We build equipment to order for university rescue teams and fire-service trainers, usually one customer at a time. They need a tracked, remote-driven robot that goes into a damaged building ahead of people, climbs its stairs and finds casualties. It carries cameras and sensors for heat, carbon dioxide, distance and sound, and must hold them out over rubble and into gaps. The driver also needs an overview from above the body.

Corridors are often too narrow to turn in, so the robot must mount a stair equally well forwards and backwards. On a landing it has to turn on the spot. Two people carry it from the van.

The building is dry but full of dust and grit. Anyone standing beside the robot must be able to stop it by hand, even if its controller has failed. Stopped or without power, it must stay where it is on the stair. Each customer adds instruments of their own to the sensor head.

| Item | Target or limit |
|---|---|
| Yearly volume | 3 |
| Stairs | riser to 200 mm, going to 300 mm, slope to 45° |
| Speed, also on stairs | at least 0.4 m/s |
| Length when turning on a landing | at most 850 mm |
| Length when climbing | at most 1,300 mm |
| Width | at most 650 mm |
| Height, sensor head stowed | at most 600 mm |
| Mass | 50 kg |
| Sensor head's reach ahead of the tracks | at least 700 mm |
| Added payload on the sensor head | 1 kg |
| Running time | 1 h at an average of 300 W |
| Battery | 22.2 V nominal, for the teams' chargers |
| Surroundings | dry, heavy dust |

The designer's answer:

## What the stair asks

The longest stair has its noses √(200² + 300²) = 361 mm apart. To rest on two noses at all times, the robot needs 2 × 361 = 722 mm of flat track. Yet it may be only 850 mm long when it turns.

My piece list adds up to about 57.8 kg, an estimate to be weighed, so I size the drives for that and not for 50 kg. On a 45° stair each side then has to pull 57.8 × 9.81 × sin 45° / 2 = 200 N.

## Getting on to the first step

| Layout | At the brief's limits | Verdict |
|---|---|---|
| Two long rigid tracks | 722 mm flat plus 224 mm of round ends = 946 mm; a 200 mm nose stands 88 mm above the end's middle | too long to turn, cannot mount |
| Main tracks and one pair of flippers | 850 − 224 + 253 = 879 mm flat is long enough, but only one end can reach over a nose | fails when backing |
| Main tracks and two pairs of flippers | 457 + 2 × 253 = 963 mm flat; short with the flippers upright | chosen |

The axles are 457 mm apart. The flippers are 253 mm long, about the longest that still swings past the other pair's pivot: 457 − 253 − 112 − 88 leaves 4 mm.

## Three tracks on one axle

Separate motors for the flippers' tracks would add four drives. Instead, one hub at each end of each axle carries the main track's sprockets and, on a drum, the flipper's. One 200 W gearmotor a side drives all three tracks through a 15:38 chain. The hub runs on a fixed sleeve, and the flipper's 20 mm cross shaft runs inside that sleeve.

The drive chain pulls 60 N·m / 57.7 mm = 1,040 N at the peak, and the gearmotor allows 500 N of side load. A bridge with a bearing therefore carries the shaft's far end.

Each belt is two roller chains with rubber cleats across them. A cleat lies in an aluminium channel. If one leg takes the whole 740 N peak, it sees 740 × 6.75 / 24 mm³ = 208 MPa, against a yield of about 240.

## Joints that stay put

Flippers, shoulder and elbow must hold without power. Planetary drives would waste less, but each would need its own brake. A single-start worm with a 4.4° lead holds by friction and passes on only 0.30 of the motor's work at the worst. I accept that loss, as it spares the arm two brakes and lets one worm design serve all four drives; the flippers' motors have spring brakes as well.

| Axis | Needs | Drive gives |
|---|---|---|
| Track, each side | 200 N × 0.081 m = 16 N·m | 11 × 38/15 × 0.95 = 26 N·m |
| Flipper pair, robot up on its tips | 284 N × 0.253 m = 72 N·m | 5.5 × 50 × 0.30 = 82, rated 80 |
| Turret, arm out sideways at 45° | about 19.5 N·m, estimated | 6.9 × 64/20 × 0.95 = 21 N·m |
| Shoulder | at most 19.5 / sin 45° = 28 N·m | 5.5 × 40 × 0.30 = 66, rated 55 |
| Elbow | about 10 N·m, estimated | 2.6 × 40 × 0.30 = 31, rated 27 |
| Head tilt | 9.81 N × 0.13 m + 0.3 = 1.6 N·m | 1.8 N·m |
| Head pan | at most 9.81 N × 0.077 m + 0.2 = 1.0 N·m | 1.8 N·m |

A landing on the tips could break teeth, so each flipper wheel sits in a friction limiter that slips at 170 N·m. If one flipper takes all of that, the shaft's 15 mm square end sees 170,000 / (0.208 × 15³) = 242 MPa in shear, which calls for 42CrMo4.

A clutch lets the turret slip at 32 N·m. At the shoulder's peak of 110 N·m its crossed roller bearing sees about 2 × 110 / 0.066 = 3.3 kN, against a static rating of 22.3 kN.

## Reaching out, folding up

A single boom that reaches 700 mm ahead from the same shoulder would, folded back, stick out 240 mm behind the tracks and make the robot 920 mm long. Two links, 405 mm to the elbow and 568 mm on to the sensor face, fold over the hull. Turret, shoulder, elbow, tilt and pan make five axes. A fixed mast at the rear gives the overview.

The turret turns 171° each way between stop pins. Torsion cable that bears 360° a metre would need 475 mm along the axis, and the hull is 186 mm deep. All the arm's leads therefore cross on a slip ring.

## Making three a year

No piece justifies a mould or a die.

| Pieces | Material | Process and what it asks |
|---|---|---|
| Side plates, lid, cheeks, forks | 6061-T6 | laser; side plates' pockets milled; bearing seats bored or reamed |
| Tray, shelves, panels, deck | 5052-H32 | laser, some bent; bend radius one thickness |
| Main hubs, flipper drums | 6061-T6 | turned, then scalloped between screws |
| Sleeves | 7075-T6 | turned; outer bearing seats in one chucking |
| Sprockets | 7075-T6 | laser, hard anodised |
| Worms, flipper shafts | 42CrMo4 | turned and ground; worm threads hardened |
| Track guides, tension shoes | acetal | milled |
| Cleats | rubber, HDPE, 6061-T6 | cut to length and drilled |
| Mast box and lid | PETG | filament printed |

Gearmotors, worm wheels, limiters, chains, bearings, slip ring and all electronics but the control board are bought.

## Power, stopping and leads

Two 22.2 V, 8 Ah packs lie on a belly hatch and are charged in place. The stop button's first contact feeds the main contactor, the brakes of tracks and flippers and the drivers' enable inputs, so it needs no help from the controller. Holding on a 45° stair takes 16 / (20 × 38/15) = 0.32 N·m at the track motor's own shaft; the spring brake behind it holds 2 N·m. Even through a worm without friction, the flippers' limiter passes at most 170 / (50 × 33) = 0.10 N·m back to the motor's own shaft; the brake there holds 0.3 N·m. P-clips keep the leads off the gears, and the arm's loom has slack at shoulder, elbow and head.

## Order of assembly and service

1. Set each worm's mesh on the bench, ream the dowel holes through housing and plate together, and keep them as a set. Do the same with hub and drum.
2. Build both side plates; join them with cross bars and flipper shafts.
3. Add worm drives, tray, hubs and drive chains, then panels and main belts.
4. Fit the flippers and close their belts.
5. Fit the lid with turret and electronics, then deck, mast and arm.
6. Close the belly with the batteries on their hatch.

A shoe under each main track's upper run, and a sliding tip axle on each flipper, take up chain wear. Belts open at their connecting links.

## Check against the brief

| Target | Verdict |
|---|---|
| 3 a year | met: no moulds or dies |
| Stairs | pull and length met by calculation; tipping not shown: a centre of mass at mid-length may lie at most (963/2 − 361) × 300/200 = 181 mm above the noses, to be worked out for each pose of the arm; grip to be tested |
| 0.4 m/s | met: 0.53 × 22.2/24 = 0.49 m/s at rated torque |
| Turning length 850 mm | met: 740 mm, flippers upright; on the spot, at a friction of 1, each side slips at 567 / 2 = 284 N, well below its 740 N peak |
| Climbing length 1,300 mm | met: 1,139 mm, 1,147 with worn belts |
| Width 650 mm | met: 549 mm over the bolts |
| Height 600 mm | met: 509 mm on the main tracks |
| Mass 50 kg | missed: about 57.8 kg, to be weighed. 7.8 kg must come out, and also what the gear covers and handles add. Half the cleats would save only about 3 kg, at some cost in grip, so chains, hubs and plates must get lighter too |
| Carried by two | missed: 57.8 / 2 = 29 kg each, and the model has no handles yet; the hull needs them at both ends |
| Reach 700 mm | met with the front flippers upright: about 820 mm; missed when they lie stretched forward: about 590 mm with worn belts. Does the buyer need 700 mm then too? It takes 110 mm more boom, so 850 mm when turning, which is the limit, and a stronger turret drive |
| Payload 1 kg | torque met only if its centre lies within 20 mm of the sensor face; mounting holes are drilled to order, and slip ring and loom bring six spare leads of 2 A to the head; an instrument further out needs a stronger tilt servo |
| 1 h at 300 W | met: 355 Wh / 300 W = 1.2 h, so 15 % is left after 1 h; packs aged below 300/355 = 85 % must be renewed |
| 22.2 V | met: 6 cells × 3.7 V; the chargers need a lead with a GX20 plug |
| Stop by hand | met: the button's own contacts cut the drives; it lies 197 mm in from the left side, 353 mm from the right |
| Sensing, remote driving | sensors met: all four kinds and cameras on the head, a camera on the mast; radio range through walls to be tested |
| Hold on the stair | tracks and flippers met, by spring brakes; the arm's worms under vibration to be tested. If the lower flippers had only their worms and these yielded, 457 + 253 = 710 mm of flat track would be left where 722 mm is needed, none of it below the lower axle, and the robot could tip backwards |
| Dust | missed at the arm's gears, which are open: grit would grind the greased wheels, so the shoulder's and elbow's gears need covers. How these can close round a stem that swings 150° and a forearm that swings 170° has to be worked out. The rest, with its open chains, is to be tested |

Weak spots, of which I accept the first two; the rest stay open:

- The second pair of flippers costs mass, and mass is a target missed; I accept the flippers, not the miss.
- The flippers turn at only 110 × 22.2/24 / 50 = 2.0 rpm, or 12° a second.
- If one pair carries more than 56 % of the weight, it exceeds its 80 N·m rating; whether it does with the arm stretched has to be worked out, and if so its drive must be stronger.
- The turret has only 7 % in hand over an estimated load, so it has to be tested with the payload on a slope, and needs a stronger gearmotor if the weighed arm asks more.
- With a worn belt, a flipper's tip passes the other pivot by only 0.3 mm, which tolerances can use up. The axle's slot must end 1 mm sooner: 2 × 13 = 26 mm still takes up a cleat's pitch of 25.4 mm.

The model that follows has no gear covers, no handles, no shortened axle slots and no way down to 50 kg yet, and I won't release it without them; the longer boom waits for the buyer's answer.

design.py (build123d, millimetres) builds the pieces and their assembly, and ends with product, the parts list, where each made piece names the folder of its shop programs. Its other words: bodies: what moves as one, the first standing still; joins: how the copies of a body hold; joints: a tree, each at 0 in the pose drawn; stops: copies that meet at the end of a range; couples: gears, screws, belts and cables; rolls: how it runs on the floor; cables: drawn only; order: each copy with the way it comes from, and how far; show: about six seconds of the product at work; along: threaded on before the wire is fixed; yearly: how many are made in a year; spec: the ratings, loads, sizes and flows of such a product; drives: what moves each axis; tools: tool points with their payload; tolerances: datums, sizes and fits that matter, by piece. Part 1 of 6:

FILE: design.py
"""Tracked stair-climbing rescue robot: two main tracks, two pairs of flippers, a five-axis sensor arm and a camera mast.

The hull's frame has its origin midway between the main axles, x forward and z up. Sizes named _W run outward from its middle plane.
"""
import math
from collections import defaultdict, namedtuple
from functools import cache

from build123d import *


UP = (Align.CENTER, Align.CENTER, Align.MIN)
DOWN = (Align.CENTER, Align.CENTER, Align.MAX)
FLIP = Rot(180, 0, 0)

# ISO metric fasteners; nuts have nylon inserts, and every screw in a metal thread goes in with medium thread locker
CAP, BUTTON, SUNK, HEX, GRUB = "ISO4762", "ISO7380", "ISO10642", "ISO4017", "ISO4026"
CLEAR = {3: 3.4, 4: 4.5, 5: 5.5, 6: 6.6, 8: 9}
PITCH = {3: 0.5, 4: 0.7, 5: 0.8, 6: 1, 8: 1.25}
CAP_HEAD = {3: (5.5, 2.5), 4: (7, 3), 5: (8.5, 4)}  # diameter, key
BUTTON_HEAD = {3: (5.7, 2), 4: (7.6, 2.5), 5: (9.5, 3), 8: (14, 5)}
HEX_HEAD, LOCK_NUT = {5: (8, 3.5), 6: (10, 4)}, {3: (5.5, 2.4, 4), 4: (7, 3.2, 5), 5: (8, 4.7, 6.2)}  # across flats, height, height over the insert
NUT_M8 = (13, 6.8)  # ISO 4032: across flats, height
DRUM_DOWEL, HOUSING_DOWEL, STOP_PIN, DOWEL_TIGHT = (3, 12), (5, 12), (6, 14), 0.01  # ISO 2338 m6 in reamed holes
COARSE_M4 = 4.8  # clearance hole that takes up the scatter of bends
SUNK_HEAD = 2.24  # times the thread's diameter
CLINCH_D, CLINCH_H, CLINCH_HOLE, CLINCH_SHANK = 7.9, 2, 5.4, 0.9  # M4 clinch nut
WASHER_M3, WASHER_M4, WASHER_M5 = (7, 3.2, 0.5), (9, 4.3, 0.8), (10, 5.3, 1)  # ISO 7089
WASHER_M6, WASHER_M8 = (18, 6.4, 1.6), (24, 8.4, 2)  # ISO 7093
TAPPING_D, TAPPING_L, TAPPING_LONG, TAPPING_PILOT = 2.9, 9.5, 13, 2.3
KEY_DEPTH = {4: (2.5, 1.8), 6: (3.5, 2.8)}  # DIN 6885: in the shaft, in the hub
EDGE, SLIP, TIGHT, CUT_PLAY = 0.5, 0.05, 0.04, 0.2  # lead-in; play and interference of machined fits; play in a cut hole
EDGE_BREAK = 0.4  # round the plates that are too long or too thin to tumble


# Bearings, ISO 15
class Bearing(namedtuple("Bearing", "bore outside width flange", defaults=[0])):
    @property
    def seat(self):
        """Housing bore, M7."""
        return round(self.outside - 0.01, 2)


B6808, B6804, B6004, B7003, B6001 = Bearing(40, 52, 7), Bearing(20, 32, 7), Bearing(20, 42, 12), Bearing(17, 35, 10), Bearing(12, 28, 8)
F6901, FLANGE_T = Bearing(12, 24, 6, 26.5), 1.5

# Chains, ISO 606
Chain = namedtuple("Chain", "pitch roller inside plate height")
TRACK_CHAIN = Chain(12.7, 7.77, 4.76, 1.1, 9.6)  # 415, with a wide bent tab on each outer link
DRIVE_CHAIN = Chain(9.525, 6.35, 5.72, 1.3, 8.2)  # 06B-1
ROLLER_SEAT = 0.515  # radius of a sprocket's seat, in roller diameters
TAB_TOP, TAB_WIDE, TAB_REACH, TAB_HOLE = 6.5, 18, 16.5, 11  # wide tabs, whose edges keep a cleat from tipping
CHAIN_PIN = (3.6, 11.8)  # diameter, and greatest length over its two riveted heads
DRIVE_PIN = (3.28, 13.5)  # the same for the 06B-1; its connecting pin is 15 long at most, with the clip outward
Loop = namedtuple("Loop", "chain teeth far_teeth links")
MAIN = Loop(TRACK_CHAIN, 40, 40, 112)
FLIPPER = Loop(TRACK_CHAIN, 40, 28, 74)
DRIVE = Loop(DRIVE_CHAIN, 38, 15, 54)
ROW = 15  # from a track's middle to each of its two chains
MAIN_W, FLIPPER_W = 157, 235
FRONT_ANGLE, REAR_ANGLE = 28.5, -16.5  # of the flippers, above the hull's line

# Cleats: a ribbed rubber hose stretched over a stiff liner, cradled in an aluminium channel that lies across the tabs
CLEAT_D, HOSE_BORE, LINER_D, LINER_BORE = 22, 19.5, 20, 16
RIB_R, RIB_ANGLES = 1.5, (26, 58, 90, 122, 154)
SADDLE, SADDLE_T = (22, 7.5), 1.5
CLEAT_L, RIVET_D, RIVET_HOLE, RIVET_HEAD = 64, 4, 4.1, 8
RIVET_CAP, RIVET_SHOULDER, RIVET_CLOSED = (9, 1.5), (6, 4.4), (6.5, 1.6)  # diameter and height; the shoulder clamps channel and tab, metal to metal
SHOULDER_HOLE = 6.1

# Sprockets
SPROCKET_T, SPROCKET_BORE, SPROCKET_CIRCLE, SPROCKET_SCREWS = 4, 70, 82, 5  # eight teeth to each screw, so the teeth of a pair line up however they are bolted on
TOOTH_BEVEL, TOOTH_BEVEL_ANGLE = 0.9, 30  # on both faces, so that the teeth find the chain
WINDOW_R, WINDOW_WIDE, WINDOW_ARC = 58, 20, 42
TIP_BORE, TIP_CIRCLE, TIP_SCREWS, TIP_HOLES, TIP_HOLE_D = 34, 46, 4, (76, 8, 22.5), 20
DRIVE_T, DRIVE_W, DRIVE_SLOPE = 5, 123, -5  # drive sprocket; the motor lies this many degrees below the axle

# Hull
HULL_X, HULL_W, HULL_TOP, HULL_BOTTOM, NOSE = 320, 110, 118, -68, 58  # ends and belly
SIDE_T, TRAY_T, LID_T, SHEET_T = 5, 2.5, 4, 1.5
SIDE_POCKETS = ((54, -7, 232, 62), (-92, 79, 188, 50), (197, 79, 206, 50), (-168, 0, 36, 68),
                (-291, 58, 34, 84), (286, 22, 32, 52), (-231, 93, 74, 22))  # x, z, length, height, on the inner face
SIDE_POCKET_DEEP = 3.5
LID_WINDOWS = ((-12, 0, 30, 150), (-195, -52, 76, 50), (-195, 58, 84, 48), (-92, -58, 48, 58))  # they air the deck into the hull
INSIDE_W = HULL_W - SIDE_T
LID_TOP = HULL_TOP + LID_T
BAR, BAR_UPRIGHT_Y, BAR_LEVEL_Y = 12, 50, 70  # cross bars and their tapped holes
FLOOR_BAR_X, MID_BAR_X, WALL_BAR_Z, BAR_CLIPS_Y = 165, 40, 5, (-28, 0, 28)
END_BAR_X, TOP_BAR_Z, FLOOR_BAR_Z = HULL_X - TRAY_T - BAR / 2, HULL_TOP - BAR / 2, HULL_BOTTOM + TRAY_T + BAR / 2
BARS = [(s * x, z) for s in (-1, 1) for x, z in ((FLOOR_BAR_X, FLOOR_BAR_Z), (END_BAR_X, WALL_BAR_Z), (END_BAR_X, TOP_BAR_Z), (MID_BAR_X, TOP_BAR_Z))]
OPENING, HATCH_SCREWS = (160, 172), (176, 70, 2, 3)  # belly hatch
HATCH, HATCH_T = (196, 2 * HULL_W), 4  # a skid plate that bears on the edges of both side plates
PACK, PACK_PLAY, PAD_T, PAD_SQUEEZE = (64, 165, 50), 0.5, 6, 2  # battery pack on its foam pad
STRAP_WIDE, STRAP_Y, STRAP_END, STRAP_SCREW, STRAP_LIP = 20, 68, 79, 73.5, (100, 16)
STRAP_PAD_T = 2  # rubber between each strap and the packs
LEG_TAPE, LIP_TAPE = (STRAP_WIDE, PACK[2]), (STRAP_LIP[0], 13)  # rubber tape fills the play, and keeps the packs off the strap's legs and lip
PACK_Z = HULL_BOTTOM + PAD_T - PAD_SQUEEZE
STRAP_Z = PACK_Z + PACK[2] + STRAP_PAD_T - HULL_BOTTOM  # its underside, above the hatch

# Track shelves and side panels
SHELF_L, SHELF_T, SHELF_TOP, SHELF_W = 290, 2.5, 60, 188
FOOT_EDGE, FOOT_SCREW_Z, FOOT_SCREW_X = 38, 46, (-125, 0, 125)
LIP_EDGE, PANEL_SCREW = 30, (134, 37)  # a key reaches the panel's screws through the flippers' hollow cleats
PANEL = (380, 88)
GUIDE_T, GUIDE_H, GUIDE_RAMP, GUIDE_SCREW_X = 13, 16, (12, 3), (-115, 0, 115)  # above the lower run
KEEL_WIDE, KEEL_H, KEEL_WALL = 17, 8, 2.5  # guides and shoes stand this far up between a track's two chains, clear of the pins' heads
KEEL_STEP, KEEL_STEP_H = 20, 2.4  # below the pins the keel is wider, and the outer link plates bear on it
SHOE_L, SHOE_GAP, SHOE_TOE, SHOE_SLOPE, SHOE_R = 330, 7, 2, 35, 25  # under the upper run
SHOE_STUD, SHOE_STUD_X, SHOE_STUD_IN = (8, 85), (-125, 125), 15  # 50 of lift takes up 26 of chain, a whole cleat's pitch

# Deck
DECK_REAR, DECK_FRONT, DECK_H = -269, 12, 43
DECK_L, DECK_X = DECK_FRONT - DECK_REAR, (DECK_FRONT + DECK_REAR) / 2
DECK_RIVET, DECK_RIVET_HOLE = 3.2, 3.3
WALL_RIVETS, TOP_RIVETS = ((11, 14), (11, 31)), ((27, 35), (51, 35))  # from the deck's end, above the lid
DECK_TAB, DECK_FLANGE, DECK_FOOT, DECK_FOOT_WIDE, DECK_FOOT_Y, DECK_FOOT_SCREW = 19, 15, 14, 36, 70, 8

# Main axles: a fixed sleeve, a hub that runs on it, and the flipper shaft inside it
SLEEVE_FLANGE, SLEEVE_FLANGE_T, SLEEVE_CIRCLE, SLEEVE_SHOULDER, SLEEVE_BORE, SLEEVE_END_W = 74, 7, 64, 44, 30, 243
SLEEVE_PILOT, SLEEVE_PROUD = 48, 5  # it reaches into the hull with the 6004, which takes the worm's 3.6 kN on a static rating of 5 kN
SLEEVE_RELIEF, SLEEVE_RELIEF_W = 36, (130, 228)  # between the hub's two bearings
HUB_W, HUB_END_W, HUB_D, HUB_BORE, HUB_JOURNAL, HUB_RELIEF, HUB_RELIEF_W = 120, 238, 60, 50, 64, 54, 202
HUB_FLANGE, HUB_FLANGE_T, HUB_CLOCK = 92, 6.5, 22.5  # the screws stand this many degrees from a dowel
SCALLOP_R, SCALLOP_WIDE, SCALLOP_ARC = 47, 20, 34  # between the screws of each flange
DRUM_WAIST, DRUM_RECESS, DRUM_WEB = 68, 66, 5
DRUM_CIRCLE, DRUM_DOWELS, DRUM_HOLES, DRUM_HOLE_DEEP = 58, 3, 12, 8  # three dowels and nine screws hold the drum's web on the hub's end
PAIR_HALF = ROW + SPROCKET_T / 2  # half the width over a pair of sprockets
SHAFT_D, SHAFT_W, SHAFT_SCREW = 20, 265, 8
SHAFT_RELIEF, SHAFT_RELIEF_W, SHAFT_RAMP = 18, (116, 232), 4  # between each sleeve's two bearings
END_FLOAT = 0.3  # between each flipper hub and its bearing, so that the end screws cannot load the bearings
END_THREAD = {6: 13, 8: 17}  # depth of the thread in an axle's end
SHAFT_SQUARE, SHAFT_SHORT = 15, 0.5  # each end's flats; it stops short of its washer, which clamps the hub on the shoulder
SQUARE_W = SLEEVE_END_W + END_FLOAT

# Flippers
PLATE_W, PLATE_T, PLATE_WIDE, PLATE_CENTRES, PLATE_EDGE = 256, 10, 96, 247, 1
PIVOT_D, PIVOT_CIRCLE, PIVOT_SCREWS, PIVOT_COUNTERBORE = 36, 54, 6, (9.5, 5.4)
PIVOT_FLANGE, PIVOT_FLANGE_T, PIVOT_NECK, PIVOT_NOSE = 64, 8, 30, 23.5
TEE_X, TEE_WIDE, TEE_LONG, TEE_STEM = 185, 11, 42, 14
TEE_R = 3  # the slot's corners are left round by the cutter
SLIDE_X, SLIDE_L, SLIDE_WIDE, SLIDE_R = 224, 58, 36, 16  # under the disc
PLATE_POCKETS, POCKET_DEEP, POCKET_R = ((83, 0, 98, 80), (165, 0, 28, 80), (142, 0, 44, 44)), 8, 10
FLUTE_AT, FLUTE = (223, 33), (78, 14)  # a pocket on each side of the tension slot
POST_X, POST_Y, POST_D, POST_BORE, POST_THREAD = 142, 30, 10, 5.3, 7.2
POST_STUD, POST_STUD_IN = (5, 65), 6  # 2 N m only, as the nuts clamp acetal
INNER_W, INNER_T, INNER_WINDOWS = 207, 3, ((87, 0, 80, 70), (186, 0, 60, 70))  # inner plate
# The tip axle's slot ends where the tip still passes the other flipper's pivot; there a worn belt is shortened by one cleat, and the axle goes back
TIP_IN, TIP_OUT = 10, 4  # its travel from where a new chain is taut: together 28 of chain, more than a cleat's pitch
BUSH_D, BUSH_FLANGE, BUSH_FLANGE_T, BUSH_L, BUSH_PLAY, BUSH_BARB = 70, 76, 2, 5.5, 0.3, 0.4
RAIL_X, RAIL_END, RAIL_WINDOW = 105, 210, (50, 34)  # the flipper's chain guide
DISC_D, DISC_T = 60, 3
TIP_FLANGE, TIP_WAIST, TIP_DRUM_BORE, AXLE_SHOULDER, SPACER_D = 56, 36, 25, 15, 16
SLIDER_FLANGE, SLIDER_FLANGE_T, SLIDER_FLANGE_R, TENSION_SCREW = 46, 3, 8, (6, 45)
SLIDER_HALF, SLIDER_TAIL, SLIDER_TAIL_WIDE = 16, 30, 13  # the tail runs in the T's stem, and keeps 7 of the screw at the end of the travel

# Worm drives: one design serves the flippers, the shoulder and the elbow. A polished worm runs in a throated bronze wheel, open, on grease.
# At a lead of 4.4 degrees and a friction of 0.10 to 0.17 they hold at rest, and pass on 0.41 to 0.30 of the motor's work
MODULE, WORM_PITCH_D, WORM_THREAD, WORM_BEVEL, WORM_NECK, WORM_SEAT, BACKLASH = 2, 26, 34, 3, 20.5, 27, 0.2
WORM_PIN_Z = 22  # an ISO 8752 spring pin goes through worm and motor shaft
LEAD_ANGLE = math.degrees(math.asin(MODULE / WORM_PITCH_D))
WORM_LEAD = math.pi * MODULE / math.cos(math.radians(LEAD_ANGLE))
WORM_END = WORM_SEAT + B7003.width
HOUSING_D, HOUSING_L, HOUSING_SIDE = 62, 80, 27
HOUSING_FLAT, HOUSING_TAPS, WHEEL_SLOT = 22, (14, 32), (110, 18)  # the slot's diameter and width
DOWEL_BACK, DOWEL_SPAN, DOWEL_DEEP = 8, 50, 8  # two dowels a side set the mesh and take the worm's thrust
RING_D, RING_T = 53, 3
WORM_SHIM = (34.8, 25, 0.5)  # under each ring, peeled to the measured gap: one lines up the pin's holes, the other leaves 0.02 of end play at most
MOTOR_Z = HOUSING_L / 2 + RING_T
FLIPPER_TEETH, FLIPPER_WHEEL_T, WHEEL_WEB, WHEEL_RECESS = 50, 16, 8, 88
WHEEL_W = INSIDE_W - HOUSING_SIDE
LIMITER_D, LIMITER_BUSH, LIMITER_THREAD, LIMITER_NUT, LIMITER_TAIL = 68, 44, 35, 55, 10  # friction torque limiter that grips the flipper wheel's web with dry linings
V_RING, V_RING_SQUEEZE = (78, 7), 0.3  # diameter and fitted width; one on each side keeps the worm's grease off the linings
LINING_T, LIMITER_FLANGE_T, THRUST_T, LIMITER_SPRINGS_T, LIMITER_NUT_T, WHEEL_KEY = 3, 6, 4, 5, 8, (6, 45)
ARM_COLLAR, ARM_COLLAR_T = 19, 2  # on the arm's axles
ARM_TEETH, ARM_WHEEL_T, ARM_AXLE, FORK_CIRCLE, ARM_WHEEL_HOLES = 40, 13.5, 16, 32, (55, 12, 11)  # wheel and forks slide into the forearm with 0.5 to spare

# Gearmotors, by class and not by make: stages are (diameter, length) from the face back
Motor = namedtuple("Motor", "stages boss circle")
TRACK_MOTOR = Motor(((58, 56), (56, 92), (57, 32), (40, 14)), 26, 48)  # gearbox, motor, brake, encoder
JOINT_MOTOR = Motor(((52, 46), (50, 56), (44, 8)), 32, 44)
FLIPPER_MOTOR = Motor(((52, 46), (50, 56), (44, 28)), 32, 44)  # the same with a spring brake at its end; it still passes the middle cross bar on its way in
ELBOW_MOTOR = Motor(((52, 14), (42, 50), (40, 64), (42, 25)), 32, 44)
MOTOR_SHAFT, MOTOR_SHAFT_L, MOTOR_KEY, MOTOR_SLIDE = 12, 32, (4, 18), 4
PINION_HUB, PINION_L = 32, 14
JOURNAL_L, JOURNAL_PLAY = 9, 0.03  # a track motor's shaft ends in 12 f7, so that the bridge's bearing slides on by hand
BRIDGE_POSTS, BRIDGE_POST, BRIDGE_T, BRIDGE_R = ((-36, 0), (31, -18), (31, 18)), (8, 22, 8), 5, 10  # outboard bearing of the pinion; pillar's flats, length and stud

# Turret
TURRET_X, TURRET_HOLE, LOOM_BORE = 170, 72, 26
SPUR_MODULE, GEAR_TEETH, PINION_TEETH, GEAR_T, GEAR_HUB, GEAR_HUB_L, PILOT_L = 1.5, 64, 20, 8, 53, 8, 3
SPUR_SHAFT, SPUR_SHAFT_L, SPUR_FLAT, PINION_T = 8, 24, 3, 9
SPINDLE_D, SPINDLE_PITCH, SPINDLE_FLATS, SPINDLE_COLLAR = 14, 1.5, 12.2, (15, 1)  # the pinion's spindle runs in the motor plate and in the lid
CLUTCH_D, CLUTCH_BORE, CLUTCH_LINING_T, CLUTCH_WASHER_T, CLUTCH_NUT = 26, 14.2, 1.5, 4, (21, 7)  # slip clutch on both faces of the pinion
DISC_SPRING, DISC_SPRING_FREE, DISC_SPRING_SET = (28, 14.2, 1.5), 2.15, 1.9  # DIN 2093 A, pressed from its free height to 1500 N
PINION_Y = -SPUR_MODULE * (GEAR_TEETH + PINION_TEETH) / 2
STANDOFF_L, STANDOFFS, MOTOR_PLATE, MOTOR_PLATE_T = 40, (90, 40), (104, 54), 6
PLATE_TONGUE, PLATE_TONGUE_R, MOTOR_WINDOWS = 24, 5, ((33, 26, 26), (-32, 28, 16))  # the motor plate's tongue; its windows' x, length and width
STOP_PIN_R = 40  # a pin under the gear meets one on the motor plate
TURRET_END = 180 - 2 * math.degrees(math.asin(STOP_PIN[0] / 2 / STOP_PIN_R))
TURRET_BOX, TURRET_BOX_X, TURRET_TAPS, TURRET_CAN = (58, 40, 33), -11, (48, 30), (31.5, 62)  # worm gearmotor
BASE_REAR, BASE_FRONT, BASE_T, BASE_BOSS_L, BASE_R, BASE_CHANNEL = -32, 92, 12, 6, 6, (16, 14)
BASE_Z, BASE_SCREWS = HULL_TOP + BASE_BOSS_L, (-25, 0, 25)
BASE_CLIP_X = -26  # a P-clip hangs in the channel and grips the arm's leads

# Flanged capsule slip ring, by class and not by make: its case hangs under the motor plate, on the turret's axis
SLIP_RING_D, SLIP_RING_L, SLIP_RING_FLANGE, SLIP_RING_BOSS, SLIP_RING_CIRCLE = 25, 76, (52, 3), (20, 3), 44
SLIP_RING_OUTLET, SLIP_RING_OUTLET_Z = (14, 15), -58  # diameter, and reach from the axis, of the nozzle for its fixed leads
SLIP_ROTOR_D, SLIP_ROTOR_L, SLIP_ROTOR_IN, SLIP_ROTOR_FLAT = 16, 14, 10, 7
DOG_T, DOG_HUB, DOG_REACH, DOG_WIDE, DOG_SLOT, DOG_SCREW = 6, 26, 28, 18, 11, (3, 5)  # the forked arm that turns the rotor

# Arm: places are (x, z) in the hull's frame; outlines are (x, z, corner radius) about their joint's axis
SHOULDER, ELBOW = (230, 222), (-173, 258)
CHEEK_T, FORK_T, FORK_R = 5, 6, 24
SHOULDER_CHEEK = ((-35, BASE_Z - SHOULDER[1], 3), (32, BASE_Z - SHOULDER[1], 3), (32, -35, 30), (22, 20, 18), (-22, 20, 18), (-35, -35, 30))
ELBOW_CHEEK = ((-40, -70, 12), (40, -70, 12), (40, -22, 8), (76, -25, 15), (131, -58, 20), (195, -58, 8), (209, -74, 4), (235, -74, 3),
               (235, -16, 3), (209, -16, 4), (195, -36, 8), (138, -36, 20), (83, -3, 20), (40, 2, 8), (40, 42, 25), (-40, 42, 25))
STEM_D, STEM_FROM, STEM_TO, STEM_SPIGOT, STEM_BORE, STEM_BORE_L, TONGUE_L = 38, 38, 184, 28, 20, 95, 36
STEM_BOLTS_X, STEM_BOLTS, FORK_WIDE = -64, (18, 18), 35
STEM_TIGHT, PEG_HOLE = 0.08, 5.1  # the block is shrunk on at 180 C, and a screw pegs it
BLOCK_T, BLOCK_BELOW, BLOCK_ABOVE, BLOCK_TAPS = 24, 38, 20, (-30, 13)
FOREARM, FOREARM_WALL, FOREARM_FROM, FOREARM_TO, FOREARM_Z, FOREARM_BOLTS = (30, 40), 2, -125, 100, 272, (14, 44)
TANG_L, FOREARM_ACCESS = 55, 7.5  # the elbow's forks inside the forearm; holes that the clamps' screws go in through
BOOM_D, BOOM_WALL, BOOM_Y, BOOM_Z, BOOM_FROM, BOOM_TO = 28, 1.5, -35, 258, -48, 249
CLAMPS_X, CLAMP_T, CLAMP_D, CLAMP_TOP, CLAMP_POST, CLAMP_TAPS = (-35, 85), 14, 40, 34, 18, (18, 28)
CLAMP_EAR, CLAMP_EAR_H, CLAMP_SLIT, CLAMP_SCREW = 29, 20, 3, 23
CHEEK_CLIP, FOREARM_CLIPS, CLIP_Y = (165, -41), (-58, 93), 6  # where P-clips hold the loom
MAGNET_D, MAGNET_T, MAGNET_NOSE, MAGNET_GAP = 6, 3, (10, 4), 1.5  # the axle's nose holds the magnet clear of the steel bearing
ANGLE_SENSOR, ANGLE_SENSOR_SCREWS = (34, 34, 11), ((-12, -15), (12, -15))

# Head
TILT_X, PAN_X, HEAD_X, HEAD_TILT = 265, 318, 375, -8
SERVO, SERVO_END, SERVO_TAPS, HORN_D, HORN_T, HORN_GAP, HORN_CIRCLE, SERVO_SHAFT = (20, 40, 38), 10, 9, 18, 4, 0.5, 12, 6
HORN_Z = SERVO[2] / 2 + HORN_GAP + HORN_T
PLUG_L, PLUG_BORE, PLUG_SCREW = 20, 19, 10
LEG_T, LEG_WIDE, LEG_SCREWS = 2.5, 20, (4.5, 15.5)
HEAD_T, HEAD_WIDE, HEAD_R = 20, 60, 4
Sensor = namedtuple("Sensor", "d length places")
CAMERA, THERMOMETER, RANGER = Sensor(19, 45, ((-17, 9), (17, 9))), Sensor(14, 36, ((-17, -11.5),)), Sensor(14, 30, ((17, -11.5),))
LASER, MICROPHONE = Sensor(9, 30, ((0, 6),)), Sensor(9, 16, ((0, -6),))
SENSOR_PROUD, GAS_SENSOR, GAS_SENSOR_X, GAS_SCREWS = 2, (44, 20, 11), 34, 26

# Mast
MAST_X, MAST_D, MAST_WALL, MAST_TOP = -294, 48, 3, 300
MAST_FOOT_L, MAST_FOOT_CIRCLE, MAST_SCREW_Z = 30, 26, 20
CAP_D, CAP_FROM, CAP_TO, NECK_D, NECK_TO, NECK_SCREWS = 52, 272, 310, 28, 325, 16
BOX, BOX_WALL, BOX_R, BOX_LID_T, BOX_BOSS, BOX_SCREWS = (64, 50, 36), 2.4, 4, 4, 8, (55, 41)
BOX_FLOOR = 4
ANTENNA, ANTENNA_X, COMPASS, COMPASS_X = (10, 28), -22, (14, 20, 8), 13
STRIP, STRIP_AT, STRIP_SCREWS = (30, 12, 8), (-3, 12), 22  # a terminal strip on two screws through the box's side, at (x, z)
SCANNER_D, SCANNER_H, SCANNER_SCREWS = 44, 32, 28
MAST_CAMERA, MAST_CAMERA_Z, MAST_CAMERA_SCREWS, MAST_LENS = (22, 24, 22), 22, 31, (15, 10)
BOX_CABLE, BOX_CABLE_X, LID_CABLE = 9, 24, 7  # cable holes
BOX_LEAD, BOX_LEAD_HOLE = (-16, 23), 3  # (x, z) where the camera's red lead leaves the side of the box

# Electrics: a flanged module is (length, width, height, between its screws along, across, screw)
Module = namedtuple("Module", "length width height along across screw")
DRIVER, COMPUTER, CONVERTER = Module(80, 70, 24, 70, 60, 3), Module(108, 72, 28, 98, 60, 3), Module(76, 60, 28, 66, 0, 4)
CONTACTOR, BUS_BLOCK, MODULE_FLANGE = Module(66, 40, 42, 54, 0, 4), Module(66, 30, 22, 54, 0, 4), 3
DRIVER_SOCKET, DRIVER_SOCKET_AT, DRIVER_PIN = (12, 6, 7), (20, 20, 16), (2.5, 6)  # for the command lead; its pins' pitch and height
RADIO, RADIO_AT, RADIO_JACK, RADIO_JACK_AT = Module(70, 28, 16, 60, 0, 3), (-195, 6), (6.4, 8), (8, 10)  # the lid takes its heat; a jack at (y, z) on each end
DRIVER_AT, ARM_DRIVER_AT, COMPUTER_AT, BOARD_AT = (47, 60), (-92, -58), (-195, 58), (-195, -52)
FLOOR_UNITS = {"Contactor": (CONTACTOR, (-215, -12)), "Bus block": (BUS_BLOCK, (-215, 32)), "Converter": (CONVERTER, (215, 0))}
BOARD, BOARD_T, BOARD_SCREWS, BOARD_POST = (110, 84), 1.6, (100, 74), 8
SOCKETS = {"right driver": (-39.5, 33), "left driver": (-28, 33), "right encoder": (-15, 33), "left encoder": (-1, 33), "right track": (15.5, 33), "left track": (35, 33),
           "battery": (48, 25), "contactor": (48, 16), "drive rail": (48, 7), "arm driver": (48, -3.5), "turret": (48, -20.5), "angles": (-48, 22), "computer": (-48, 8), "stop": (18, 5)}
STOP_AT, STOP_HOLE, STOP_WINDOW = (-72, 78), 22.3, (46, 28)  # (x, y) on the deck, beside the arm; its contacts reach through the lid
SWITCH_AT, SWITCH_HOLE, SWITCH_SCREWS, CHARGE_AT = (-10, 62), 32, 44, (62, 62)  # (y, z) on the rear wall
CHARGE_THREAD, CHARGE_FRONT, CHARGE_BACK, CHARGE_FLANGE, CHARGE_NUT = 20, 13, 8.5, (24, 2.5), (23, 2)  # GX20 socket
CHARGE_POLES, CHARGE_PIN, CHARGE_CUP = 11, 2.5, 5
PACK_PLUG, PACK_PLUG_Y = (16, 8, 8), 35  # XT60
BREAKERS_AT = {"Main fuse": (25, 27), "Logic fuse": (60, 27), "Charge fuse": (27, 62)}  # push-to-reset breakers on the rear wall
BREAKER, BREAKER_BUSH, BREAKER_TAB, BREAKER_NUT = (15, 29, 30), (11, 8), (9, 8), (15, 2.5)  # body; bush M11 x 1; tabs' offset and length
LID_GROMMETS, LID_GROMMET, DECK_GROMMET_X, DECK_GROMMET = ((-100, 22), (-70, 22), (-100, 55)), (20, 15), -251, (12, 8)  # hole and bore
WALL_LEAD, LEADS_X = (92, 28), (58, -292)  # (y, z) where a lead loops out of each end wall of the deck, and x where the two enter the lid
BUNDLE_BEND = 26  # radius of the arm's leads on their way down to the slip ring
LOOM_CLIP_D, HULL_CLIP_D, LID_CLIP_AT, DECK_ACCESS = 7, 12, (95, 14), 9  # the deck's two holes let a key reach the lid's screws

# Catalogue units
CROSSED_ROLLER_BEARING_BOLTED_D = 35  # bore
CROSSED_ROLLER_BEARING_BOLTED_OD = 95  # outer diameter
CROSSED_ROLLER_BEARING_BOLTED_B = 15  # width
CROSSED_ROLLER_BEARING_BOLTED_PITCH = 66  # rollers' circle
CROSSED_ROLLER_BEARING_BOLTED_ROLLER = 6.0  # roller diameter, about
CROSSED_ROLLER_BEARING_BOLTED_N = 8  # holes in each ring
CROSSED_ROLLER_BEARING_BOLTED_PCI = 45  # inner ring's holes' circle
CROSSED_ROLLER_BEARING_BOLTED_TH = 4  # inner ring's thread, right through
CROSSED_ROLLER_BEARING_BOLTED_PCO = 83  # outer ring's holes' circle
CROSSED_ROLLER_BEARING_BOLTED_HOLE = 4.5  # outer ring's screw hole
CROSSED_ROLLER_BEARING_BOLTED_HEAD = 8  # counterbore diameter
CROSSED_ROLLER_BEARING_BOLTED_SINK = 4.4  # counterbore depth
EXTERNAL_CIRCLIP_T = 1.75  # ring thickness
EXTERNAL_CIRCLIP_LUG = 6  # height of the lugs, across the ring
EXTERNAL_CIRCLIP_B = 4.4  # ring's width opposite the gap
EXTERNAL_CIRCLIP_HOLE = 2.5  # plier holes
EXTERNAL_CIRCLIP_WIDE = 5.0  # width of a lug, along the ring
EXTERNAL_CIRCLIP_GROOVE = 37.5  # groove diameter
EXTERNAL_CIRCLIP_GAP = 5.6  # gap between the lugs, fitted
MAGNETIC_ENCODER_D = 50.93  # ring diameter over its magnetic rim
MAGNETIC_ENCODER_BORE = 20  # bore, H7
MAGNETIC_ENCODER_WIDE = 10  # width of the magnetic rim
MAGNETIC_ENCODER_HUB = 33  # hub diameter
MAGNETIC_ENCODER_TALL = 18  # ring height with its hub
MAGNETIC_ENCODER_SET = 4  # set screws, two at 90 degrees
MAGNETIC_ENCODER_VERNIER = 79  # poles on a second track, by which the reader knows its place in the turn; 0 if incremental
MAGNETIC_ENCODER_GAP = 0.2  # air gap as drawn
MAGNETIC_ENCODER_RL = 35  # reader length, along the rim
MAGNETIC_ENCODER_RH = 25  # reader depth, away from the ring
MAGNETIC_ENCODER_RT = 10  # reader thickness, along the shaft
MAGNETIC_ENCODER_RS = 28  # between the reader's two M3 screws
MAGNETIC_ENCODER_RX = 17  # from the reader's sensing face to its screws
MAGNETIC_ENCODER_CABLE = 4.5  # cable diameter
READER_SPACER = (6, 3.2, SLEEVE_PROUD)  # lifts the reader to its ring
EMERGENCY_STOP_D = 22  # threaded body in the hole
EMERGENCY_STOP_COLLAR = 29.5  # collar diameter
EMERGENCY_STOP_COLLAR_H = 11  # collar height
EMERGENCY_STOP_HEAD = 40  # mushroom head diameter
EMERGENCY_STOP_HEAD_H = 19  # head height
EMERGENCY_STOP_RISE = 39  # head's top above the panel, without a key
EMERGENCY_STOP_TRAVEL = 5  # travel to the latch
EMERGENCY_STOP_KEY_D = 0  # lock barrel in the head, 0 for twist release
EMERGENCY_STOP_PANEL = 2  # panel thickness that it is drawn for
EMERGENCY_STOP_MAX_PANEL = 5  # thickest panel
EMERGENCY_STOP_NUT = 29  # fixing ring diameter
EMERGENCY_STOP_NUT_H = 6  # fixing ring height
EMERGENCY_STOP_DEEP = 47  # depth behind the panel's front, without solder tabs
EMERGENCY_STOP_BLOCK_W = 10  # width of one contact block
EMERGENCY_STOP_BLOCK_L = 38  # length of the contact blocks
EMERGENCY_STOP_BLOCKS = 2  # contact blocks side by side
EMERGENCY_STOP_SCREW = 5.5  # head of a terminal screw, turned from behind (0: solder tabs)
EMERGENCY_STOP_TERM_W = 0  # solder tab's width (0: screw terminals)
EMERGENCY_STOP_TERM_T = 0  # solder tab's thickness
EMERGENCY_STOP_TERM_L = 0  # solder tab's length
SPRING_PIN_D = 4  # nominal diameter: that of the drilled hole
SPRING_PIN_L = 20  # length
SPRING_PIN_WALL = 0.8  # wall thickness
SPRING_PIN_CHAMFER = 0.75  # length of the tapered ends
SPRING_PIN_SLOT = 0.48  # slot width, fitted
P_CLIP_NYLON_W = 10  # width of the band
P_CLIP_NYLON_T = 1.2  # thickness of the band
P_CLIP_NYLON_BEND = 1  # inner radius of the upper leg's bend
P_CLIP_NYLON_HOLE = 4.4  # screw hole
P_CLIP_NYLON_LEG = 8  # from the bundle's side to the screw
P_CLIP_NYLON_TAIL = 5  # from the screw to the legs' end


# ---------------------------------------------------------------- Geometry

def polar(radius, angle):
    return Vector(radius, 0).rotate(Axis.Z, angle)


def circle_of(diameter, count, start=0):
    return [Location(polar(diameter / 2, start + 360 * k / count)) for k in range(count)]


def grid_of(dx, dy, nx=2, ny=2):
    return [Pos(dx * (i - (nx - 1) / 2), dy * (j - (ny - 1) / 2)) for i in range(nx) for j in range(ny)]


def module_screws(module):
    return grid_of(module.along, module.across, 2, 2 if module.across else 1)


def mouth(point, outward):
    """Where a hole begins; z points out of the metal."""
    return Location(Plane(origin=point, z_dir=outward))


def pitch_radius(chain, teeth):
    return chain.pitch / 2 / math.sin(math.pi / teeth)


@cache
def run_of(loop):
    """Centre distance of a taut chain, and the slope of its straight runs in radians."""
    step = pitch_radius(loop.chain, loop.teeth) - pitch_radius(loop.chain, loop.far_teeth)
    centres = loop.links * loop.chain.pitch / 3
    for _ in range(40):
        slope = math.asin(step / centres)
        wrapped = loop.teeth * (0.5 + slope / math.pi) + loop.far_teeth * (0.5 - slope / math.pi)
        centres = (loop.links - wrapped) * loop.chain.pitch / 2 / math.cos(slope)
    return centres, slope


def pins_of(loop, first):
    """A chain's pins, clockwise from the one that sits `first` degrees round the sprocket at the origin."""
    near, far, pitch = pitch_radius(loop.chain, loop.teeth), pitch_radius(loop.chain, loop.far_teeth), loop.chain.pitch
    centres, slope = run_of(loop)
    lean, straight, wrap = math.degrees(slope), centres * math.cos(slope) / pitch, loop.far_teeth * (0.5 - slope / math.pi)
    pins = []
    for k in range(loop.links):
        s = (k + (90 - lean - first) * loop.teeth / 360) % loop.links
        if s < straight:
            pins.append(polar(near, 90 - lean) + polar(s * pitch, -lean))
        elif s < straight + wrap:
            pins.append(Vector(centres, 0) + polar(far, 90 - lean - (s - straight) * 360 / loop.far_teeth))
        elif s < 2 * straight + wrap:
            pins.append(Vector(centres, 0) + polar(far, lean - 90) - polar((s - straight - wrap) * pitch, lean))
        else:
            pins.append(polar(near, lean - 90 - (s - 2 * straight - wrap) * 360 / loop.teeth))
    return pins


def links_of(loop, first):
    """The middle of each link: x along the chain, y outward. The even ones are outer links."""
    pins = pins_of(loop, first)
    return [Location((p + q) / 2, (0, 0, math.degrees(math.atan2(q.Y - p.Y, q.X - p.X)))) for p, q in zip(pins, pins[1:] + pins[:1])]


def wheel_radius(teeth):
    return teeth * WORM_LEAD / 2 / math.pi


def worm_distance(teeth):
    return wheel_radius(teeth) + WORM_PITCH_D / 2


AXLE_X, TIP_X, MOTOR_REACH = run_of(MAIN)[0] / 2, run_of(FLIPPER)[0], run_of(DRIVE)[0]
HALF_TOOTH = 180 / MAIN.teeth
MAIN_FIRST, FRONT_FIRST, REAR_FIRST = 180 + HALF_TOOTH, 180 + HALF_TOOTH, 180 - HALF_TOOTH
DRIVE_FIRST = 180 + HUB_CLOCK - DRIVE_SLOPE
CLEAT_RISE = TAB_TOP + SADDLE_T + CLEAT_D / 2
CLEAT_RIBS = [Location(polar(CLEAT_D / 2, angle)) for angle in RIB_ANGLES]
TRACK_MOTOR_AT = Pos(-AXLE_X, 0) * Rot(0, 0, DRIVE_SLOPE) * Pos(MOTOR_REACH, 0)
READER_AT = Pos(AXLE_X, 0) * Rot(0, 0, 180)


def housing_screws(teeth, side):
    """The four screws of a worm housing about its wheel's axis; side is 1 if the worm lies above."""
    return [Pos(0, side * worm_distance(teeth)) * at for at in grid_of(HOUSING_TAPS[1], HOUSING_TAPS[0])]


def housing_dowels(teeth, side):
    return [Pos(s * DOWEL_SPAN / 2, side * (worm_distance(teeth) + DOWEL_BACK)) for s in (-1, 1)]


def dowel_hole(dowel):
    return round(dowel[0] - DOWEL_TIGHT, 2)


def clip_reach(bundle):
    """From a P-clip's bundle to its screw."""
    return bundle / 2 + P_CLIP_NYLON_LEG


# ---------------------------------------------------------------- Sketches and features

def half_section(*corners):
    """Half section of a turned piece; corners are (diameter, z) or (diameter, z, chamfer)."""
    with BuildSketch(Plane.XZ) as section:
        Polygon(*[(d / 2, z) for d, z, *_ in corners], align=None)
        for d, z, *edge in corners:
            if edge:
                chamfer(section.vertices().sort_by_distance((d / 2, z))[0], edge[0])
    return section.sketch


def outline(*corners):
    """A plate's outline; corners are (x, y, radius)."""
    with BuildSketch() as plate:
        Polygon(*[(x, y) for x, y, _ in corners], align=None)
        for x, y, radius in corners:
            if radius:
                fillet(plate.vertices().sort_by_distance((x, y))[0], radius)
    return plate.sketch


def windows(boxes):
    """Rounded rectangles, each given as (x, y, length, width)."""
    with BuildSketch() as flat:
        for x, y, length, width in boxes:
            with Locations((x, y)):
                RectangleRounded(length, width, POCKET_R)
    return flat.sketch


def folded(plane, thickness, *points):
    """Section of a sheet that is bent along this middle line, with an inside radius of one thickness."""
    with BuildSketch(plane) as section:
        with BuildLine():
            FilletPolyline(*points, radius=1.5 * thickness)
        trace(line_width=thickness)
    return section.sketch


def seat_edge(chain, teeth):
    """Where a roller's seat ends, and the direction of the flank from there."""
    spread = 70 - 45 / teeth
    return Vector(pitch_radius(chain, teeth), 0) + polar(ROLLER_SEAT * chain.roller, 180 - spread), 90 - spread


def sprocket_tip(chain, teeth):
    edge, flank = seat_edge(chain, teeth)
    return edge + polar(0.38 * chain.pitch, flank)


def sprocket_outline(chain, teeth):
    """ISO 606 roller seats with straight flanks; a seat lies on +x."""
    radius, seat, edge, tip = pitch_radius(chain, teeth), ROLLER_SEAT * chain.roller, seat_edge(chain, teeth)[0], sprocket_tip(chain, teeth)
    with BuildSketch() as wheel:
        with BuildLine():
            for k in range(teeth):
                here, there = 360 * k / teeth, 360 * (k + 1) / teeth
                ThreePointArc(turned(edge, here, -1), polar(radius - seat, here), turned(edge, here))
                Polyline(turned(edge, here), turned(tip, here), turned(tip, there, -1), turned(edge, there, -1))
        make_face()
    return wheel.sketch


def turned(point, angle, hand=1):
    return Vector(point.X, hand * point.Y).rotate(Axis.Z, angle)


def involute_teeth(teeth, radius, root, tip, thickness, pressures):
    """A tooth lies on +x, this thick on the pitch circle; each of its flanks has its own pressure angle, in radians."""

    def flank(pressure):
        def point(r):
            roll = math.acos(min(1, radius * math.cos(pressure) / r))
            return polar(r, math.degrees(thickness / 2 / radius + math.tan(pressure) - pressure - math.tan(roll) + roll))

        return point(root), point((root + tip) / 2), point(tip)

    behind, ahead = map(flank, pressures)
    with BuildSketch() as gear:
        with BuildLine():
            for k in range(teeth):
                here, there = 360 * k / teeth, 360 * (k + 1) / teeth
                for hand, points in ((-1, behind), (1, ahead)):
                    ThreePointArc(*[turned(point, here, hand) for point in points])
                ThreePointArc(turned(behind[2], here, -1), polar(tip, here), turned(ahead[2], here))
                Line(turned(ahead[0], here), turned(behind[0], there, -1))
        make_face()
    return gear.sketch


def gear_outline(module, teeth):
    """Spur teeth of 20 degrees."""
    radius = module * teeth / 2
    return involute_teeth(teeth, radius, radius - 1.25 * module, radius + module, math.pi * module / 2 - BACKLASH, [math.radians(20)] * 2)


def thread_gap(diameter):
    """Width of the worm's groove at a diameter."""
    return WORM_LEAD / 2 + (diameter - WORM_PITCH_D) * math.tan(math.radians(20))


def throat_sections(teeth, width):
    """The middle and both faces of a right-handed worm wheel, whose teeth wrap round the worm."""
    radius, centres, worm, sections = wheel_radius(teeth), worm_distance(teeth), WORM_PITCH_D / 2, []
    for z in (-width / 2, 0, width / 2):
        reach, root = math.hypot(worm, z), centres - math.sqrt((worm + 1.25 * MODULE) ** 2 - z**2)
        slope, skew = math.tan(math.radians(20)) * worm / reach, WORM_LEAD / math.tau * z / reach**2
        twist = 360 / teeth * math.atan2(z, worm) / math.tau
        face = involute_teeth(teeth, radius, root, radius + MODULE * (1.5 if z else 1), thread_gap(2 * reach) - BACKLASH, [math.atan(slope + s * skew) for s in (1, -1)])
        sections.append(Pos(0, 0, z) * Rot(0, 0, twist) * face)
    return sections


def tooth_bevels(teeth):
    """Section of what is cut off the tips of a track sprocket's teeth."""
    tip = 2 * sprocket_tip(TRACK_CHAIN, teeth).length
    run = 2 * TOOTH_BEVEL / math.tan(math.radians(TOOTH_BEVEL_ANGLE))
    return [half_section((tip - run, face), (tip + run, face), (tip + run, face + 2 * inward * TOOTH_BEVEL)) for face, inward in ((0, 1), (SPROCKET_T, -1))]


def drilled(diameter, depth):
    Cylinder(diameter / 2, depth, align=DOWN, mode=Mode.SUBTRACT)


def blind_thread(size, depth):
    drilled(size, depth)
    drilled(size - PITCH[size], depth + 1.5 * PITCH[size])


def countersunk(size, depth):
    drilled(CLEAR[size], depth)
    Cone(size / 2, SUNK_HEAD * size / 2, (SUNK_HEAD - 1) * size / 2, align=DOWN, mode=Mode.SUBTRACT)


def break_rim(plate):
    """Both edges of a flat plate's outline."""
    faces = plate.faces().sort_by(Axis.Z)
    chamfer(faces[0].outer_wire().edges() + faces[-1].outer_wire().edges(), EDGE_BREAK)


def keyway(key, bore, length):
    Box(bore / 2 + KEY_DEPTH[key[0]][1], key[0], length, align=(Align.MIN, Align.CENTER, Align.MIN), mode=Mode.SUBTRACT)


def key_seat(key, diameter, z):
    """Where a key lies in a shaft along z: on its +x side, with the key's own z outward."""
    return Plane(origin=(diameter / 2 - KEY_DEPTH[key[0]][0], 0, z), x_dir=(0, 0, 1), z_dir=(1, 0, 0))


def key_outline(key, plane):
    with BuildSketch(plane) as slot:
        SlotOverall(key[1], key[0])
    return slot.sketch


def hexagon(across, z=0):
    with BuildSketch(Plane.XY.offset(z)) as sketch:
        RegularPolygon(across / 2, 6, major_radius=False)
    return sketch.sketch

# ---------------------------------------------------------------- Hull

@cache
def make_side_plate():
    bend = 2 * TRAY_T
    edge = ((HULL_X - NOSE, HULL_BOTTOM, bend), (HULL_X, HULL_BOTTOM + NOSE, bend), (HULL_X, HULL_TOP, 0))
    with BuildPart() as plate:
        with BuildSketch():
            add(outline(*edge, *[(-x, z, r) for x, z, r in reversed(edge)]))
            with Locations((-AXLE_X, 0), (AXLE_X, 0)):
                Circle(SLEEVE_PILOT / 2, mode=Mode.SUBTRACT)
            with Locations(*BARS, *[Pos(-AXLE_X, 0) * at for at in housing_screws(FLIPPER_TEETH, 1)]):
                Circle(CLEAR[5] / 2, mode=Mode.SUBTRACT)
            with Locations(*[Pos(-AXLE_X, 0) * at for at in housing_dowels(FLIPPER_TEETH, 1)]):
                Circle(dowel_hole(HOUSING_DOWEL) / 2, mode=Mode.SUBTRACT)
            with Locations(TRACK_MOTOR_AT):  # the motor slides to tension its chain
                SlotCenterToCenter(MOTOR_SLIDE, TRACK_MOTOR.boss + 2 * CUT_PLAY, mode=Mode.SUBTRACT)
                with Locations(*circle_of(TRACK_MOTOR.circle, 4, 45)):
                    SlotCenterToCenter(MOTOR_SLIDE, CLEAR[5], mode=Mode.SUBTRACT)
                with Locations(*BRIDGE_POSTS):
                    Circle(5 / 2, mode=Mode.SUBTRACT)
            with Locations(*[(x, s * FOOT_SCREW_Z) for x in FOOT_SCREW_X for s in (-1, 1)]):
                Circle(CLEAR[4] / 2, mode=Mode.SUBTRACT)
            with Locations(*[Pos(*DRIVER_AT) * at for at in module_screws(DRIVER)], *[READER_AT * at for at in reader_screws()]):
                Circle(3 / 2, mode=Mode.SUBTRACT)
        extrude(amount=SIDE_T)
        break_rim(plate)
        extrude(windows(SIDE_POCKETS), amount=SIDE_POCKET_DEEP, mode=Mode.SUBTRACT)
        with Locations(*[Pos(x, 0) * at * FLIP for x in (-AXLE_X, AXLE_X) for at in circle_of(SLEEVE_CIRCLE, 6)]):
            countersunk(5, SIDE_T)
    return plate.part


@cache
def make_pinion_bridge():
    """Carries the far end of a track motor's shaft, and slides with the motor."""
    with BuildPart() as bridge:
        with BuildSketch():
            Polygon(*BRIDGE_POSTS, align=None)
            offset(amount=BRIDGE_R)
            Circle(F6901.seat / 2, mode=Mode.SUBTRACT)
            with Locations(*BRIDGE_POSTS):
                SlotCenterToCenter(MOTOR_SLIDE, CLEAR[5], mode=Mode.SUBTRACT)
        extrude(amount=BRIDGE_T)
    return bridge.part


@cache
def make_cross_bar():
    with BuildPart() as bar:
        Box(BAR, BAR, 2 * INSIDE_W)
        with Locations(*[mouth((0, 0, s * INSIDE_W), (0, 0, s)) for s in (-1, 1)]):
            blind_thread(5, 13)
        with Locations(*[mouth((0, BAR / 2, y), (0, 1, 0)) for y in (-BAR_UPRIGHT_Y, *BAR_CLIPS_Y, BAR_UPRIGHT_Y)], *[mouth((BAR / 2, 0, s * BAR_LEVEL_Y), (1, 0, 0)) for s in (-1, 1)]):
            drilled(4, BAR)
    return bar.part


def tray_screws():
    floor = [mouth((s * FLOOR_BAR_X, t * BAR_UPRIGHT_Y, HULL_BOTTOM), (0, 0, -1)) for s in (-1, 1) for t in (-1, 1)]
    return floor + [mouth((s * HULL_X, t * BAR_LEVEL_Y, z), (s, 0, 0)) for s in (-1, 1) for t in (-1, 1) for z in (WALL_BAR_Z, TOP_BAR_Z)]


def on_rear_wall(y, z):
    return Location(Plane(origin=(-HULL_X, y, z), x_dir=(0, 0, 1), z_dir=(-1, 0, 0)))


def on_floor(x, y):
    return Pos(x, y, HULL_BOTTOM + TRAY_T)


@cache
def make_tray():
    shift = TRAY_T / 2 * math.tan(math.radians(22.5))
    middle = ((HULL_X - NOSE - shift, HULL_BOTTOM + TRAY_T / 2), (HULL_X - TRAY_T / 2, HULL_BOTTOM + NOSE + shift), (HULL_X - TRAY_T / 2, HULL_TOP))
    with BuildPart() as tray:
        extrude(folded(Plane.XZ, TRAY_T, *[(-x, z) for x, z in reversed(middle)], *middle), amount=INSIDE_W - 0.4, both=True)
        with BuildSketch(Plane.XY.offset(HULL_BOTTOM)):
            RectangleRounded(*OPENING, 3)
        extrude(amount=TRAY_T, mode=Mode.SUBTRACT)
        with Locations(*tray_screws()):
            drilled(COARSE_M4, TRAY_T)
        modules = [on_floor(*at) * screw for module, at in FLOOR_UNITS.values() for screw in module_screws(module)]
        with Locations(*modules, *[on_rear_wall(*SWITCH_AT) * at for at in circle_of(SWITCH_SCREWS, 2)]):
            drilled(CLEAR[4], TRAY_T)
        with Locations(*[on_floor(0, 0) * at for at in grid_of(*HATCH_SCREWS)]):
            drilled(CLINCH_HOLE, TRAY_T)
        for at, hole in ((CHARGE_AT, CHARGE_THREAD + CUT_PLAY), (SWITCH_AT, SWITCH_HOLE), *[(at, BREAKER_BUSH[0] + CUT_PLAY) for at in BREAKERS_AT.values()]):
            with Locations(on_rear_wall(*at)):
                drilled(hole, TRAY_T)
    return tray.part


@cache
def make_hatch():
    """z points to the ground."""
    with BuildPart() as hatch:
        with BuildSketch():
            RectangleRounded(*HATCH, 8)
        extrude(amount=HATCH_T)
        with Locations(*[Pos(0, 0, HATCH_T) * at for at in grid_of(*HATCH_SCREWS) + grid_of(2 * STRAP_SCREW, 2 * STRAP_Y)]):
            countersunk(4, HATCH_T)
    return hatch.part


@cache
def make_battery_strap():
    wall = PACK[0] + PACK_PLAY + SHEET_T / 2
    half = ((wall, STRAP_Z + SHEET_T / 2), (wall, SHEET_T / 2), (STRAP_END, SHEET_T / 2))
    with BuildPart() as strap:
        extrude(folded(Plane.XZ, SHEET_T, *[(-x, z) for x, z in reversed(half)], *half), amount=STRAP_WIDE / 2, both=True)
        top, end = half[0][1], PACK[1] / 2 + PACK_PLAY - STRAP_Y + SHEET_T / 2
        extrude(folded(Plane.YZ, SHEET_T, (0, top), (end, top), (end, top - STRAP_LIP[1])), amount=STRAP_LIP[0] / 2, both=True)  # stops the packs' ends
        with Locations((-STRAP_SCREW, 0, SHEET_T), (STRAP_SCREW, 0, SHEET_T)):
            drilled(CLEAR[4], SHEET_T)
    return strap.part


@cache
def make_battery_pad():
    with BuildPart() as pad:
        with BuildSketch():
            RectangleRounded(2 * PACK[0] - 4, PACK[1], 4)
        extrude(amount=PAD_T)
    return pad.part


@cache
def make_strap_pad():
    with BuildPart() as pad:
        with BuildSketch():
            RectangleRounded(2 * PACK[0] - 4, STRAP_WIDE, 4)
        extrude(amount=STRAP_PAD_T)
    return pad.part


def lid_screws():
    return [Pos(s * x, t * BAR_UPRIGHT_Y) for x in (MID_BAR_X, END_BAR_X) for s in (-1, 1) for t in (-1, 1)]


def deck_screws():
    return [Pos(DECK_X, 0) * at for at in grid_of(DECK_L + 2 * DECK_FOOT_SCREW, 2 * DECK_FOOT_Y)]


def standoff_places():
    """Four carry the turret's motor, and one the clip that holds the loom clear of its gear."""
    return [Pos(TURRET_X, PINION_Y) * at for at in grid_of(*STANDOFFS)] + [Pos(*LID_CLIP_AT)]


def turret_screws():
    return [Pos(TURRET_X, 0) * at for at in circle_of(CROSSED_ROLLER_BEARING_BOLTED_PCO, CROSSED_ROLLER_BEARING_BOLTED_N)]


ARM_DRIVER = Pos(*ARM_DRIVER_AT) * Rot(0, 0, 90)
LEAD_HOLES = [Pos(x, math.copysign(WALL_LEAD[0], x)) for x in LEADS_X]
WALL_LEAD_AT = mouth((0, *WALL_LEAD), (1, 0, 0))


@cache
def make_lid():
    with BuildPart() as lid:
        with BuildSketch():
            RectangleRounded(2 * HULL_X, 2 * HULL_W, 2)
            add(windows([*LID_WINDOWS, (*STOP_AT, *STOP_WINDOW)]), mode=Mode.SUBTRACT)
            with Locations((TURRET_X, 0)):
                Circle(TURRET_HOLE / 2, mode=Mode.SUBTRACT)
            with Locations((TURRET_X, PINION_Y)):
                Circle(F6901.seat / 2, mode=Mode.SUBTRACT)
            with Locations(*LID_GROMMETS):
                Circle(LID_GROMMET[0] / 2, mode=Mode.SUBTRACT)
            with Locations(*LEAD_HOLES):
                Circle(DECK_GROMMET[0] / 2, mode=Mode.SUBTRACT)
            with Locations(*lid_screws(), *[Pos(MAST_X, 0) * at for at in circle_of(MAST_FOOT_CIRCLE, 3)]):
                Circle(CLEAR[4] / 2, mode=Mode.SUBTRACT)
            with Locations(*deck_screws()):
                Circle(4 / 2, mode=Mode.SUBTRACT)
            with Locations(*[Pos(*BOARD_AT) * at for at in grid_of(*BOARD_SCREWS)], *[Pos(*COMPUTER_AT) * at for at in module_screws(COMPUTER)],
                           *[ARM_DRIVER * at for at in module_screws(DRIVER)], *[Pos(*RADIO_AT) * at for at in module_screws(RADIO)]):
                Circle(3 / 2, mode=Mode.SUBTRACT)
        extrude(amount=LID_T)
        break_rim(lid)
        with Locations(*[Pos(0, 0, LID_T) * at for at in turret_screws() + standoff_places()]):
            countersunk(4, LID_T)
    return lid.part


SHELF_DEEP = SHELF_W - HULL_W
TRACK_Z = MAIN_W - HULL_W  # a main track's middle, from the side plate
GUIDES_Z = (TRACK_Z - ROW, TRACK_Z + ROW)
RUNNER_HALF = KEEL_WIDE / 2 - KEEL_WALL + GUIDE_T  # half the width over a pair of guides, and of a shoe


@cache
def make_track_shelf():
    """A channel along x; its foot lies on z = 0 and its web faces +y."""
    half = SHELF_T / 2
    middle = ((FOOT_EDGE, half), (SHELF_TOP - half, half), (SHELF_TOP - half, SHELF_DEEP - half), (LIP_EDGE, SHELF_DEEP - half))
    with BuildPart() as shelf:
        extrude(folded(Plane.YZ, SHELF_T, *middle), amount=SHELF_L / 2, both=True)
        with Locations(*[(x, FOOT_SCREW_Z, SHELF_T) for x in FOOT_SCREW_X], *[(s * PANEL_SCREW[0], PANEL_SCREW[1], SHELF_DEEP) for s in (-1, 1)]):
            drilled(CLINCH_HOLE, SHELF_T)
        with Locations(*[mouth((x, SHELF_TOP, z), (0, 1, 0)) for x in GUIDE_SCREW_X for z in GUIDES_Z]):
            drilled(CLEAR[4], SHELF_T)
        with Locations(*[mouth((x, SHELF_TOP, TRACK_Z), (0, 1, 0)) for x in SHOE_STUD_X]):
            drilled(CLEAR[SHOE_STUD[0]], SHELF_T)
    return shelf.part


def runner(length, toe, slope, height, radius):
    """Side view of a guide or shoe: it rises from a toe at each end."""
    half = ((length / 2, 0, 0), (length / 2, toe, 1), (length / 2 - (height - toe) / slope, height, radius))
    return outline(*half, *[(-x, y, r) for x, y, r in reversed(half)])


def guide_outline(rise=0):
    return runner(SHELF_L, GUIDE_H - GUIDE_RAMP[1], GUIDE_RAMP[1] / GUIDE_RAMP[0], GUIDE_H + rise, SHOE_R)


def shoe_outline(rise=0):
    return runner(SHOE_L, SHOE_TOE, math.tan(math.radians(SHOE_SLOPE)), GUIDE_H - SHOE_GAP + rise, SHOE_R)


@cache
def make_track_guide():
    """z = 0 is the track's middle. A chain's plates slide on its edge, and its lip keeps the chain from being pushed aside."""
    lip = Pos(0, 0, KEEL_WIDE / 2 - KEEL_WALL)
    with BuildPart() as guide:
        extrude(lip * guide_outline(), amount=GUIDE_T, dir=(0, 0, 1))
        extrude(lip * guide_outline(KEEL_STEP_H), amount=KEEL_WALL + (KEEL_STEP - KEEL_WIDE) / 2, dir=(0, 0, 1))
        extrude(lip * guide_outline(KEEL_H), amount=KEEL_WALL, dir=(0, 0, 1))
        with Locations(*[mouth((x, 0, ROW), (0, -1, 0)) for x in GUIDE_SCREW_X]):
            blind_thread(4, 11)
    return guide.part


@cache
def make_tension_shoe():
    """Both chains slide on it, with its keel between them; it is jacked up on two studs."""
    with BuildPart() as shoe:
        extrude(shoe_outline(), amount=RUNNER_HALF, both=True)
        extrude(shoe_outline(KEEL_STEP_H), amount=KEEL_STEP / 2, both=True)
        extrude(shoe_outline(KEEL_H), amount=KEEL_WIDE / 2, both=True)
        with Locations(*[mouth((x, 0, 0), (0, -1, 0)) for x in SHOE_STUD_X]):
            drilled(SHOE_STUD[0], GUIDE_H + KEEL_H)
    return shoe.part


@cache
def make_side_panel():
    with BuildPart() as panel:
        with BuildSketch():
            RectangleRounded(*PANEL, 3)
            with Locations(*grid_of(2 * PANEL_SCREW[0], 2 * PANEL_SCREW[1])):
                Circle(CLEAR[4] / 2, mode=Mode.SUBTRACT)
        extrude(amount=SHEET_T)
        break_rim(panel)
    return panel.part


DECK_W = HULL_W - SHEET_T  # inside the deck's sides


def deck_rivets(pattern):
    return [(s * (DECK_L / 2 - x), z) for x, z in pattern for s in (-1, 1)]
